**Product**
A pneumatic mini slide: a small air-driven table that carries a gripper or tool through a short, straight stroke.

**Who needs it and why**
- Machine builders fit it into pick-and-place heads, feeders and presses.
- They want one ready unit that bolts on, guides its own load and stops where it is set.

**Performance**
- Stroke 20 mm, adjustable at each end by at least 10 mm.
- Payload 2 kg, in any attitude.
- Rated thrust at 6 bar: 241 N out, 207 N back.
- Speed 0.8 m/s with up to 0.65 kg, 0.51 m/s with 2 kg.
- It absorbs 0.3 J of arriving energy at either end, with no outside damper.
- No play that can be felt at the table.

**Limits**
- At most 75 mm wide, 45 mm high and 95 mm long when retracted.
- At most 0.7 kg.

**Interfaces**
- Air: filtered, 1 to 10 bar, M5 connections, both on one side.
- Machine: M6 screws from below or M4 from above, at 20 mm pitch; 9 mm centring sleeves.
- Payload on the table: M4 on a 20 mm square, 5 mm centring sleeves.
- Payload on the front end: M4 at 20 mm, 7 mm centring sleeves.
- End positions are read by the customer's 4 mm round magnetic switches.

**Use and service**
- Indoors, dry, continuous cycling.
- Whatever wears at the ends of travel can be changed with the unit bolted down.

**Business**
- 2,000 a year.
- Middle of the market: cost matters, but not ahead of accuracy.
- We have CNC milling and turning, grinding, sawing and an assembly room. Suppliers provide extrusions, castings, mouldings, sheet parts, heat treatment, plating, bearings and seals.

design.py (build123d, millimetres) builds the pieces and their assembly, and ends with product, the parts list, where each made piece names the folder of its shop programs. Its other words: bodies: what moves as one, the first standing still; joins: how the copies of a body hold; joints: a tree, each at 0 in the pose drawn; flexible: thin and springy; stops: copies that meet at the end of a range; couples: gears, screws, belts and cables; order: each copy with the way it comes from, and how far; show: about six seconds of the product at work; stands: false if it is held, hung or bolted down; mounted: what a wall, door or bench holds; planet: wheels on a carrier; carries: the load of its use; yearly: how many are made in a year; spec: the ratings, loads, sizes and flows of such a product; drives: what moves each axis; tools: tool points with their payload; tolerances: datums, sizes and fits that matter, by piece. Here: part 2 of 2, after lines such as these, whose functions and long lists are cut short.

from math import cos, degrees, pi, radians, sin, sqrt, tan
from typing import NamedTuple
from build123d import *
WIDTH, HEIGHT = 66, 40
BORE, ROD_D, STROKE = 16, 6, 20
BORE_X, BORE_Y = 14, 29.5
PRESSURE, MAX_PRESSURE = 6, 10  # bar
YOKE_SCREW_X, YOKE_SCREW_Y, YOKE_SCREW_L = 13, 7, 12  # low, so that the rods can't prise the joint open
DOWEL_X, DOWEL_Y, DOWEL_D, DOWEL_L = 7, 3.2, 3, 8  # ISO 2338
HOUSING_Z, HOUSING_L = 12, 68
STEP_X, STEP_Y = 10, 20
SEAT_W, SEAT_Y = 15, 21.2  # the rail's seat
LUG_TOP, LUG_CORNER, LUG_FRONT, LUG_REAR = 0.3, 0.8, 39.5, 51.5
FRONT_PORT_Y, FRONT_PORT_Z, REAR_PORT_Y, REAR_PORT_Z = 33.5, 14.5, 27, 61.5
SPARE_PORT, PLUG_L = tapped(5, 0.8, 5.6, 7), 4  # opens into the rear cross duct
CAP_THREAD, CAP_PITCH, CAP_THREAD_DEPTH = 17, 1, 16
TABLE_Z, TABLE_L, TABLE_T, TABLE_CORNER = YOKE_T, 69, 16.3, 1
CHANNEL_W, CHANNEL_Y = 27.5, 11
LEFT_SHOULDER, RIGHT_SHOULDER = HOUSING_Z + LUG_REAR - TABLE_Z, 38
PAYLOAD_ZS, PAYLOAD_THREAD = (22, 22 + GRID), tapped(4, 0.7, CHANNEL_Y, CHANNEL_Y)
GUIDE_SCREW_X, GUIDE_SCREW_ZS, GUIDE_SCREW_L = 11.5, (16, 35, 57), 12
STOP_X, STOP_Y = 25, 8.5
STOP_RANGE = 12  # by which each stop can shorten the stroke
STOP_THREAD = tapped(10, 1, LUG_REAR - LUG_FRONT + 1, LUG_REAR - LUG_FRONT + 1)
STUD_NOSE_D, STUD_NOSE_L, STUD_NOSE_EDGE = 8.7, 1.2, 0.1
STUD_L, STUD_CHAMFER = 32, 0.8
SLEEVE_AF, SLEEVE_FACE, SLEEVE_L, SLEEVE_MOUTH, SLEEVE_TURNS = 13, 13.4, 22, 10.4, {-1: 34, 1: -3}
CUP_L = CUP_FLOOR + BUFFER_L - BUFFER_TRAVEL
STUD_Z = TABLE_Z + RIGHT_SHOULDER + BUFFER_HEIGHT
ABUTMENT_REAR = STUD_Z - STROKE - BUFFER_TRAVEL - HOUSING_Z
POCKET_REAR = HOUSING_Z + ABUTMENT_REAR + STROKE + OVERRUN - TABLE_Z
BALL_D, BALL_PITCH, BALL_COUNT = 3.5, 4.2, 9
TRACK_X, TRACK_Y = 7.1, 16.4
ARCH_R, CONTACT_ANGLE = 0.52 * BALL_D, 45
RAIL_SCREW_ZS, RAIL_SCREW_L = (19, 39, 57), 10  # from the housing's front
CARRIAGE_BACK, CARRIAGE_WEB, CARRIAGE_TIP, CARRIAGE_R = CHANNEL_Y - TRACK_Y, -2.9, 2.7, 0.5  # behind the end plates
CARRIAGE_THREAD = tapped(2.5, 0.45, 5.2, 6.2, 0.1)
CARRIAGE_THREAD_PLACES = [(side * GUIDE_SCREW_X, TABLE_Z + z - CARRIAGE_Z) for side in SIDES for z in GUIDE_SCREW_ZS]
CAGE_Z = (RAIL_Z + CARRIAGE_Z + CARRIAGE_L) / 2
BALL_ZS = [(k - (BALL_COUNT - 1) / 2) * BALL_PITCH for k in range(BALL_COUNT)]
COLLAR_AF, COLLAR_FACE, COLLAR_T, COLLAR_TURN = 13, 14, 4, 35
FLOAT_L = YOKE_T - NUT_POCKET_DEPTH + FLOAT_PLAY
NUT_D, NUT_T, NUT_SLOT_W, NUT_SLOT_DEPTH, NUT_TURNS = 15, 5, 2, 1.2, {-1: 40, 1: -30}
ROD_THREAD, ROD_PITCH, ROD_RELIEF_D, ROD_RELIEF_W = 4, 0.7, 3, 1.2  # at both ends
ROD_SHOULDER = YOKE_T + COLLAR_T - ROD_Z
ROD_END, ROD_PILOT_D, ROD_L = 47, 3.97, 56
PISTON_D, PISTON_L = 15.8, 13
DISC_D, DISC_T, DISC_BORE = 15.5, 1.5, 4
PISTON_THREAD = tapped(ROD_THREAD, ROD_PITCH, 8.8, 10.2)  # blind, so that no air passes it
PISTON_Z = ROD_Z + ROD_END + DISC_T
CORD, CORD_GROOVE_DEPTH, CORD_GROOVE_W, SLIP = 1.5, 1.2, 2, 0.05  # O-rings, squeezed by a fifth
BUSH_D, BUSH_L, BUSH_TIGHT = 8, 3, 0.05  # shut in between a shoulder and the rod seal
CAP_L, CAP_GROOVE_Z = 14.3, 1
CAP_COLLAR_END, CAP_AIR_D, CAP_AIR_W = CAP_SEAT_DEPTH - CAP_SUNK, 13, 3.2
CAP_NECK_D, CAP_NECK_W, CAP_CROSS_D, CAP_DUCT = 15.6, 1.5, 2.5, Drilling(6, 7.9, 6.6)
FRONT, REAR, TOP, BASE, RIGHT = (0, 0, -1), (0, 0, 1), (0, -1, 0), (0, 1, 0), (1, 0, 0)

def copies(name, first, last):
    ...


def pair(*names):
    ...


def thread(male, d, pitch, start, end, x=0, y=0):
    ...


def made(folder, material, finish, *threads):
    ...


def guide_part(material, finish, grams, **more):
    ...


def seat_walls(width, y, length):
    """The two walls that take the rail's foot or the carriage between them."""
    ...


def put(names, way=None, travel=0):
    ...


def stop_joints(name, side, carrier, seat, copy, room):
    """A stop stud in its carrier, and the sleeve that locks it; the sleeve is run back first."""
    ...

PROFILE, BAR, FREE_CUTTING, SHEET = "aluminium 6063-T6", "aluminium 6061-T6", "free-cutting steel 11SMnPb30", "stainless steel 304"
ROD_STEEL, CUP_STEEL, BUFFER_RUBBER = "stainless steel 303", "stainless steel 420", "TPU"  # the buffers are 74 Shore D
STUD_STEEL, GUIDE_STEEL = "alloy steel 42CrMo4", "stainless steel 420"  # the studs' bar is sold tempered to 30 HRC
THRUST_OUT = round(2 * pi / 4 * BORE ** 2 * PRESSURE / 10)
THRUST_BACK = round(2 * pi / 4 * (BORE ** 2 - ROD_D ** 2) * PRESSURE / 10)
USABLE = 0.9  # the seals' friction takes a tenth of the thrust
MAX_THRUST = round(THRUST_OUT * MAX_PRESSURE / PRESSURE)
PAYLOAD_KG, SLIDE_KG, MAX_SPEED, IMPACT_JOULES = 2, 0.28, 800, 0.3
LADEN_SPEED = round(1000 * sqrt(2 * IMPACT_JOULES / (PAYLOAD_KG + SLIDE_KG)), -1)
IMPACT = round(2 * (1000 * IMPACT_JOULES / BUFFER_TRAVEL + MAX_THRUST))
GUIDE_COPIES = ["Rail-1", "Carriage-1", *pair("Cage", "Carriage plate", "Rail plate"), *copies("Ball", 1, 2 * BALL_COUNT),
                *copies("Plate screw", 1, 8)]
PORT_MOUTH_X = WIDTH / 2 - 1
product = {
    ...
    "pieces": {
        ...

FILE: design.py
        "Table": made("table", PROFILE, "anodised aluminium",
                      thread(False, STOP_THREAD.thread, STOP_THREAD.pitch, LEFT_SHOULDER, POCKET_REAR, -STOP_X, STOP_Y)),
        "Yoke": made("yoke", BAR, "#8a8c7c anodised aluminium"),
        "Piston rod": made("piston_rod", ROD_STEEL, "stainless steel", thread(True, ROD_THREAD, ROD_PITCH, 0, ROD_SHOULDER - ROD_RELIEF_W),
                           thread(True, ROD_THREAD, ROD_PITCH, ROD_END + DISC_T + ROD_RELIEF_W, ROD_L)),
        "Piston": made("piston", BAR, "aluminium", thread(False, ROD_THREAD, ROD_PITCH, 0, PISTON_THREAD.thread_depth)),
        "Piston disc": made("piston_disc", BAR, "aluminium"),
        "Gland": made("gland", BAR, "aluminium"),
        "Gland disc": made("gland_disc", SHEET, "stainless steel"),
        "Rear cap": made("rear_cap", BAR, "anodised aluminium", thread(True, CAP_THREAD, CAP_PITCH, CAP_COLLAR_END + CAP_NECK_W, CAP_L)),
        "Rod collar": made("rod_collar", FREE_CUTTING, "zinc steel", thread(False, ROD_THREAD, ROD_PITCH, -FLOAT_L, COLLAR_T)),
        "Rod nut": made("rod_nut", FREE_CUTTING, "zinc steel", thread(False, ROD_THREAD, ROD_PITCH, 0, NUT_T)),
        "Stop stud": made("stop_stud", STUD_STEEL, "zinc steel",
                          thread(True, STOP_THREAD.thread, STOP_THREAD.pitch, STUD_NOSE_L, STUD_L)),
        "Lock sleeve": made("lock_sleeve", FREE_CUTTING, "zinc steel", thread(False, STOP_THREAD.thread, STOP_THREAD.pitch, 0, SLEEVE_L)),
        "Buffer cup": made("buffer_cup", CUP_STEEL, "stainless steel"),
        "Buffer": made("buffer", BUFFER_RUBBER, "black rubber"),
        "Rail": guide_part(GUIDE_STEEL, "steel", 31),
        "Carriage": guide_part(GUIDE_STEEL, "steel", 60, threads=[
            {"male": False, "d": CARRIAGE_THREAD.thread, "pitch": CARRIAGE_THREAD.pitch, "from": [x, CARRIAGE_BACK, z],
             "to": [x, CARRIAGE_BACK + CARRIAGE_THREAD.thread_depth, z]} for x, z in CARRIAGE_THREAD_PLACES]),
        "Ball": guide_part(GUIDE_STEEL, "steel", 0.17),
        "Cage": guide_part("acetal (POM)", "black plastic", 0.15),
        "Carriage plate": guide_part(SHEET, "stainless steel", 1.3),
        "Rail plate": guide_part(SHEET, "stainless steel", 0.9),
        "Plate screw": guide_part(SHEET, "zinc steel", 0.15),
        "Guide screw": {"bought": f"ISO4762 M2.5x{GUIDE_SCREW_L}", "finish": "zinc steel"},
        "Rail screw": {"bought": f"ISO4762 M3x{RAIL_SCREW_L}", "finish": "zinc steel"},
        "Yoke screw": {"bought": f"ISO4762 M4x{YOKE_SCREW_L}", "finish": "zinc steel"},
        "Port plug": {"bought": f"ISO4026 M5x{PLUG_L}", "finish": "zinc steel"},  # set with thread sealant
        "Dowel": {"bought": f"ISO2338 {DOWEL_D}x{DOWEL_L}"},
        "Cap O-ring": {"bought": f"ORING 15x{CORD}", "material": "rubber NBR"},
        "Gland O-ring": {"bought": f"ORING 13x{CORD}", "material": "rubber NBR"},
        "Piston seal": {"bought": "double-acting pneumatic piston seal 16 x 10 x 2.4, NBR", "material": "rubber NBR",
                        "finish": "black rubber", "grams": 0.3},
        "Rod seal": {"bought": "pneumatic rod seal with wiper 6 x 10 x 3.2, polyurethane", "material": "TPU",
                     "finish": "green rubber", "grams": 0.2},
        "Rod bush": {"bought": f"polymer plain bearing bush {ROD_D} x {BUSH_D} x {BUSH_L}, E10 after pressing", "material": "acetal (POM)",
                     "finish": "dark grey plastic", "grams": 0.1},
        "Guide ring": {"bought": "piston guide ring 16 x 13 x 3, PTFE", "material": "PTFE", "finish": "brown plastic", "grams": 0.4},
        "Magnet": {"bought": "bonded NdFeB ring magnet 15 x 8 x 3, axial", "material": "bonded NdFeB",
                   "finish": "dark grey plastic", "grams": 2.3},
        "Circlip": {"bought": "internal circlip DIN 472 17 x 1", "material": "spring steel", "finish": "blackened steel",
                    "grams": 0.7, "flexible": True},
    },
    "bodies": {
        "housing": ["Housing-1"],
        "slide": ["Table-1", "Yoke-1", "Carriage-1", "Buffer cup-2", "Buffer-2", *copies("Plate screw", 1, 4), *copies("Guide screw", 1, 6),
                  *pair("Carriage plate", "Yoke screw", "Dowel", "Piston rod", "Piston", "Piston disc", "Magnet", "Guide ring",
                        "Piston seal", "Rod collar", "Rod nut")],
        "cages": [*pair("Cage"), *copies("Ball", 2, 2 * BALL_COUNT)],
        "ball": ["Ball-1"],  # every ball turns as this one does; the others are listed with their cages
        "extension stud": ["Stop stud-1"], "extension sleeve": ["Lock sleeve-1"],
        "retraction stud": ["Stop stud-2"], "retraction sleeve": ["Lock sleeve-2"],
    },
    # All screws, the pistons, the rod nuts and the rear caps are set with removable thread locker
    "joins": [["Buffer cup-1", "Housing-1", "press"], ["Buffer cup-2", "Table-1", "press"],
              *([f"Buffer-{k}", f"Buffer cup-{k}", "press"] for k in (1, 2)),
              *([f"Rod bush-{k}", f"Gland-{k}", "press"] for k in (1, 2)),
              *([copy, "Table-1", "press"] for copy in pair("Dowel")),
              *([copy, "Housing-1", "snap"] for copy in pair("Circlip"))],
    "joints": [
        {"name": "stroke", "type": "slide", "on": "housing", "moves": "slide", "at": [0, TRACK_Y, CAGE_Z],
         "axis": FRONT, "range": [0, STROKE]},
        {"name": "cage travel", "type": "slide", "on": "housing", "moves": "cages", "at": [0, TRACK_Y, CAGE_Z], "axis": FRONT,
         "range": [0, STROKE / 2]},
        {"name": "ball spin", "type": "hinge", "on": "cages", "moves": "ball", "at": [-TRACK_X, TRACK_Y, CAGE_Z + BALL_ZS[0]],
         "axis": [-sin(radians(CONTACT_ANGLE)), -cos(radians(CONTACT_ANGLE)), 0]},  # under load it rolls on one diagonal of its arches
        # Studs and sleeves have no end stops and can be screwed right out; their ranges are those of setting the stroke
        *stop_joints("extension", -1, "slide", "Table-1", 1, {}),
        *stop_joints("retraction", 1, "housing", "Housing-1", 2, {"stroke": STOP_RANGE}),
    ],
    # Both rows roll between rail and carriage; one ball is named for all
    "couples": [{"follows": "cage travel", "drive": "stroke", "ratio": 0.5, "between": ["Ball-1", "Carriage-1"],
                 "friction": True, "planet": True},
                {"follows": "ball spin", "drive": "cage travel", "ratio": degrees(2 / BALL_D), "between": ["Ball-1", "Rail-1"],
                 "friction": True, "planet": True}],
    # The stroke is taken to end where a stud touches its buffer; the buffer then gives up to 1.8 more
    "stops": [{"joint": "stroke", "at": 0, "between": ["Buffer-2", "Stop stud-2"]},
              {"joint": "stroke", "at": STROKE, "between": ["Stop stud-1", "Buffer-1"]},
              {"joint": "extension lock", "at": 0, "between": ["Lock sleeve-1", "Table-1"]},
              {"joint": "retraction lock", "at": 0, "between": ["Lock sleeve-2", "Housing-1"]}],
    # Both pistons drive. At 6 bar they give "peak" going out and "rated" coming back, each without a time limit
    "drives": [{"joint": "stroke", "by": ["Housing-1", "Piston-1"], "rated": THRUST_BACK, "peak": THRUST_OUT, "speed": MAX_SPEED}],
    "tools": [{"on": "Table-1", "at": [0, 0, TABLE_Z + sum(PAYLOAD_ZS) / 2], "payload_kg": PAYLOAD_KG}],
    "order": [
        put("Housing-1"),
        put("Port plug-1", REAR, 6),
        put("Buffer cup-1", REAR, 15),
        put("Buffer-1", REAR, 14),
        *(step for k in (1, 2) for step in (
            {"group": f"piston {k}", "steps": [put(f"Piston-{k}"), put(f"Piston seal-{k}", REAR, 7), put(f"Guide ring-{k}", FRONT, 9),
                                               put(f"Magnet-{k}", FRONT, 6), put(f"Piston disc-{k}", FRONT, 3),
                                               put(f"Piston rod-{k}", FRONT, 11)]},
            put(f"@piston {k}", FRONT, 55),
            {"group": f"gland {k}", "steps": [put(f"Gland-{k}"), put(f"Rod bush-{k}", FRONT, 9), put(f"Rod seal-{k}", FRONT, 5),
                                              put(f"Gland O-ring-{k}", REAR, 5)]},
            put(f"@gland {k}", FRONT, 27),
            {"group": f"cap {k}", "steps": [put(f"Rear cap-{k}"), put(f"Cap O-ring-{k}", REAR, 4)]},
            put(f"@cap {k}", REAR, 16))),
        put(pair("Gland disc"), FRONT, 18),
        put(pair("Circlip"), FRONT, 17),
        put(pair("Rod collar"), FRONT, 15),  # collars and nuts are tightened with the rods drawn out
        put(GUIDE_COPIES, TOP, 25),
        put(copies("Rail screw", 1, 3), TOP, 20),
        {"group": "table",
         "steps": [put("Table-1"), put("Buffer cup-2", REAR, 15), put("Buffer-2", REAR, 14), put(pair("Dowel"), FRONT, 6)]},
        put("@table", TOP, 22),
        put(copies("Guide screw", 1, 6), TOP, 17),
        put("Yoke-1", FRONT, 11),
        put(pair("Yoke screw"), FRONT, 18),
        put(pair("Rod nut"), FRONT, 7),
        put(pair("Stop stud"), REAR, 32),
        put(pair("Lock sleeve"), REAR, 20),
    ],
    "show": [{"move": {"stroke": value}, "seconds": seconds}
             for value, seconds in ((STROKE, 1.2), (0, 1.2), (STROKE, 0.6), (0, 0.6), (STROKE, 1.2), (0, 1.2))],
    "carries": [{"on": ["Table-1"], "newtons": round(PAYLOAD_KG * 9.81)}],
    "tolerances": {"Table": seat_walls(CHANNEL_W, TRACK_Y, TABLE_L), "Housing": seat_walls(SEAT_W, (STEP_Y + SEAT_Y) / 2, HOUSING_L)},
    "stands": False,
    "mounted": ["Housing-1"],
    "spec": {
        "size": [WIDTH, HEIGHT, HOUSING_Z + LUG_REAR + SLEEVE_L],
        "grams": 600,
        "impact_joules": IMPACT_JOULES, "speed_at_payload": LADEN_SPEED,
        "mates": [["Housing-1", "M5"], ["Housing-1", "M6"], ["Table-1", "M4"], ["Yoke-1", "M4"]],
        "work": [{"drive": "stroke", "by": "fluid", "out": "stroke", "travel": STROKE,
                  "newtons": round(USABLE * THRUST_OUT), "rated": THRUST_OUT}],
        "loads": [{"in": "Housing-1", "bar": MAX_PRESSURE}, {"joint": "stroke", "newtons": MAX_THRUST},
                  {"on": "Stop stud-2", "newtons": IMPACT, "way": REAR, "at": [STOP_X, STOP_Y, STUD_Z]},
                  {"on": "Housing-1", "newtons": IMPACT, "way": FRONT,
                   "at": [-STOP_X, STOP_Y, HOUSING_Z + ABUTMENT_REAR - CUP_L]}],
        "flows": [{"of": "air", "bar": MAX_PRESSURE, "bore": 2.5, "in": [PORT_MOUTH_X, REAR_PORT_Y, HOUSING_Z + REAR_PORT_Z],
                   "out": [-BORE_X, BORE_Y, PISTON_Z + PISTON_L + 1]},
                  {"of": "air", "bar": MAX_PRESSURE, "bore": 2.5, "in": [PORT_MOUTH_X, FRONT_PORT_Y, HOUSING_Z + FRONT_PORT_Z],
                   "out": [-BORE_X - ROD_D, BORE_Y, HOUSING_Z + FRONT_PORT_Z]}],
    },
}
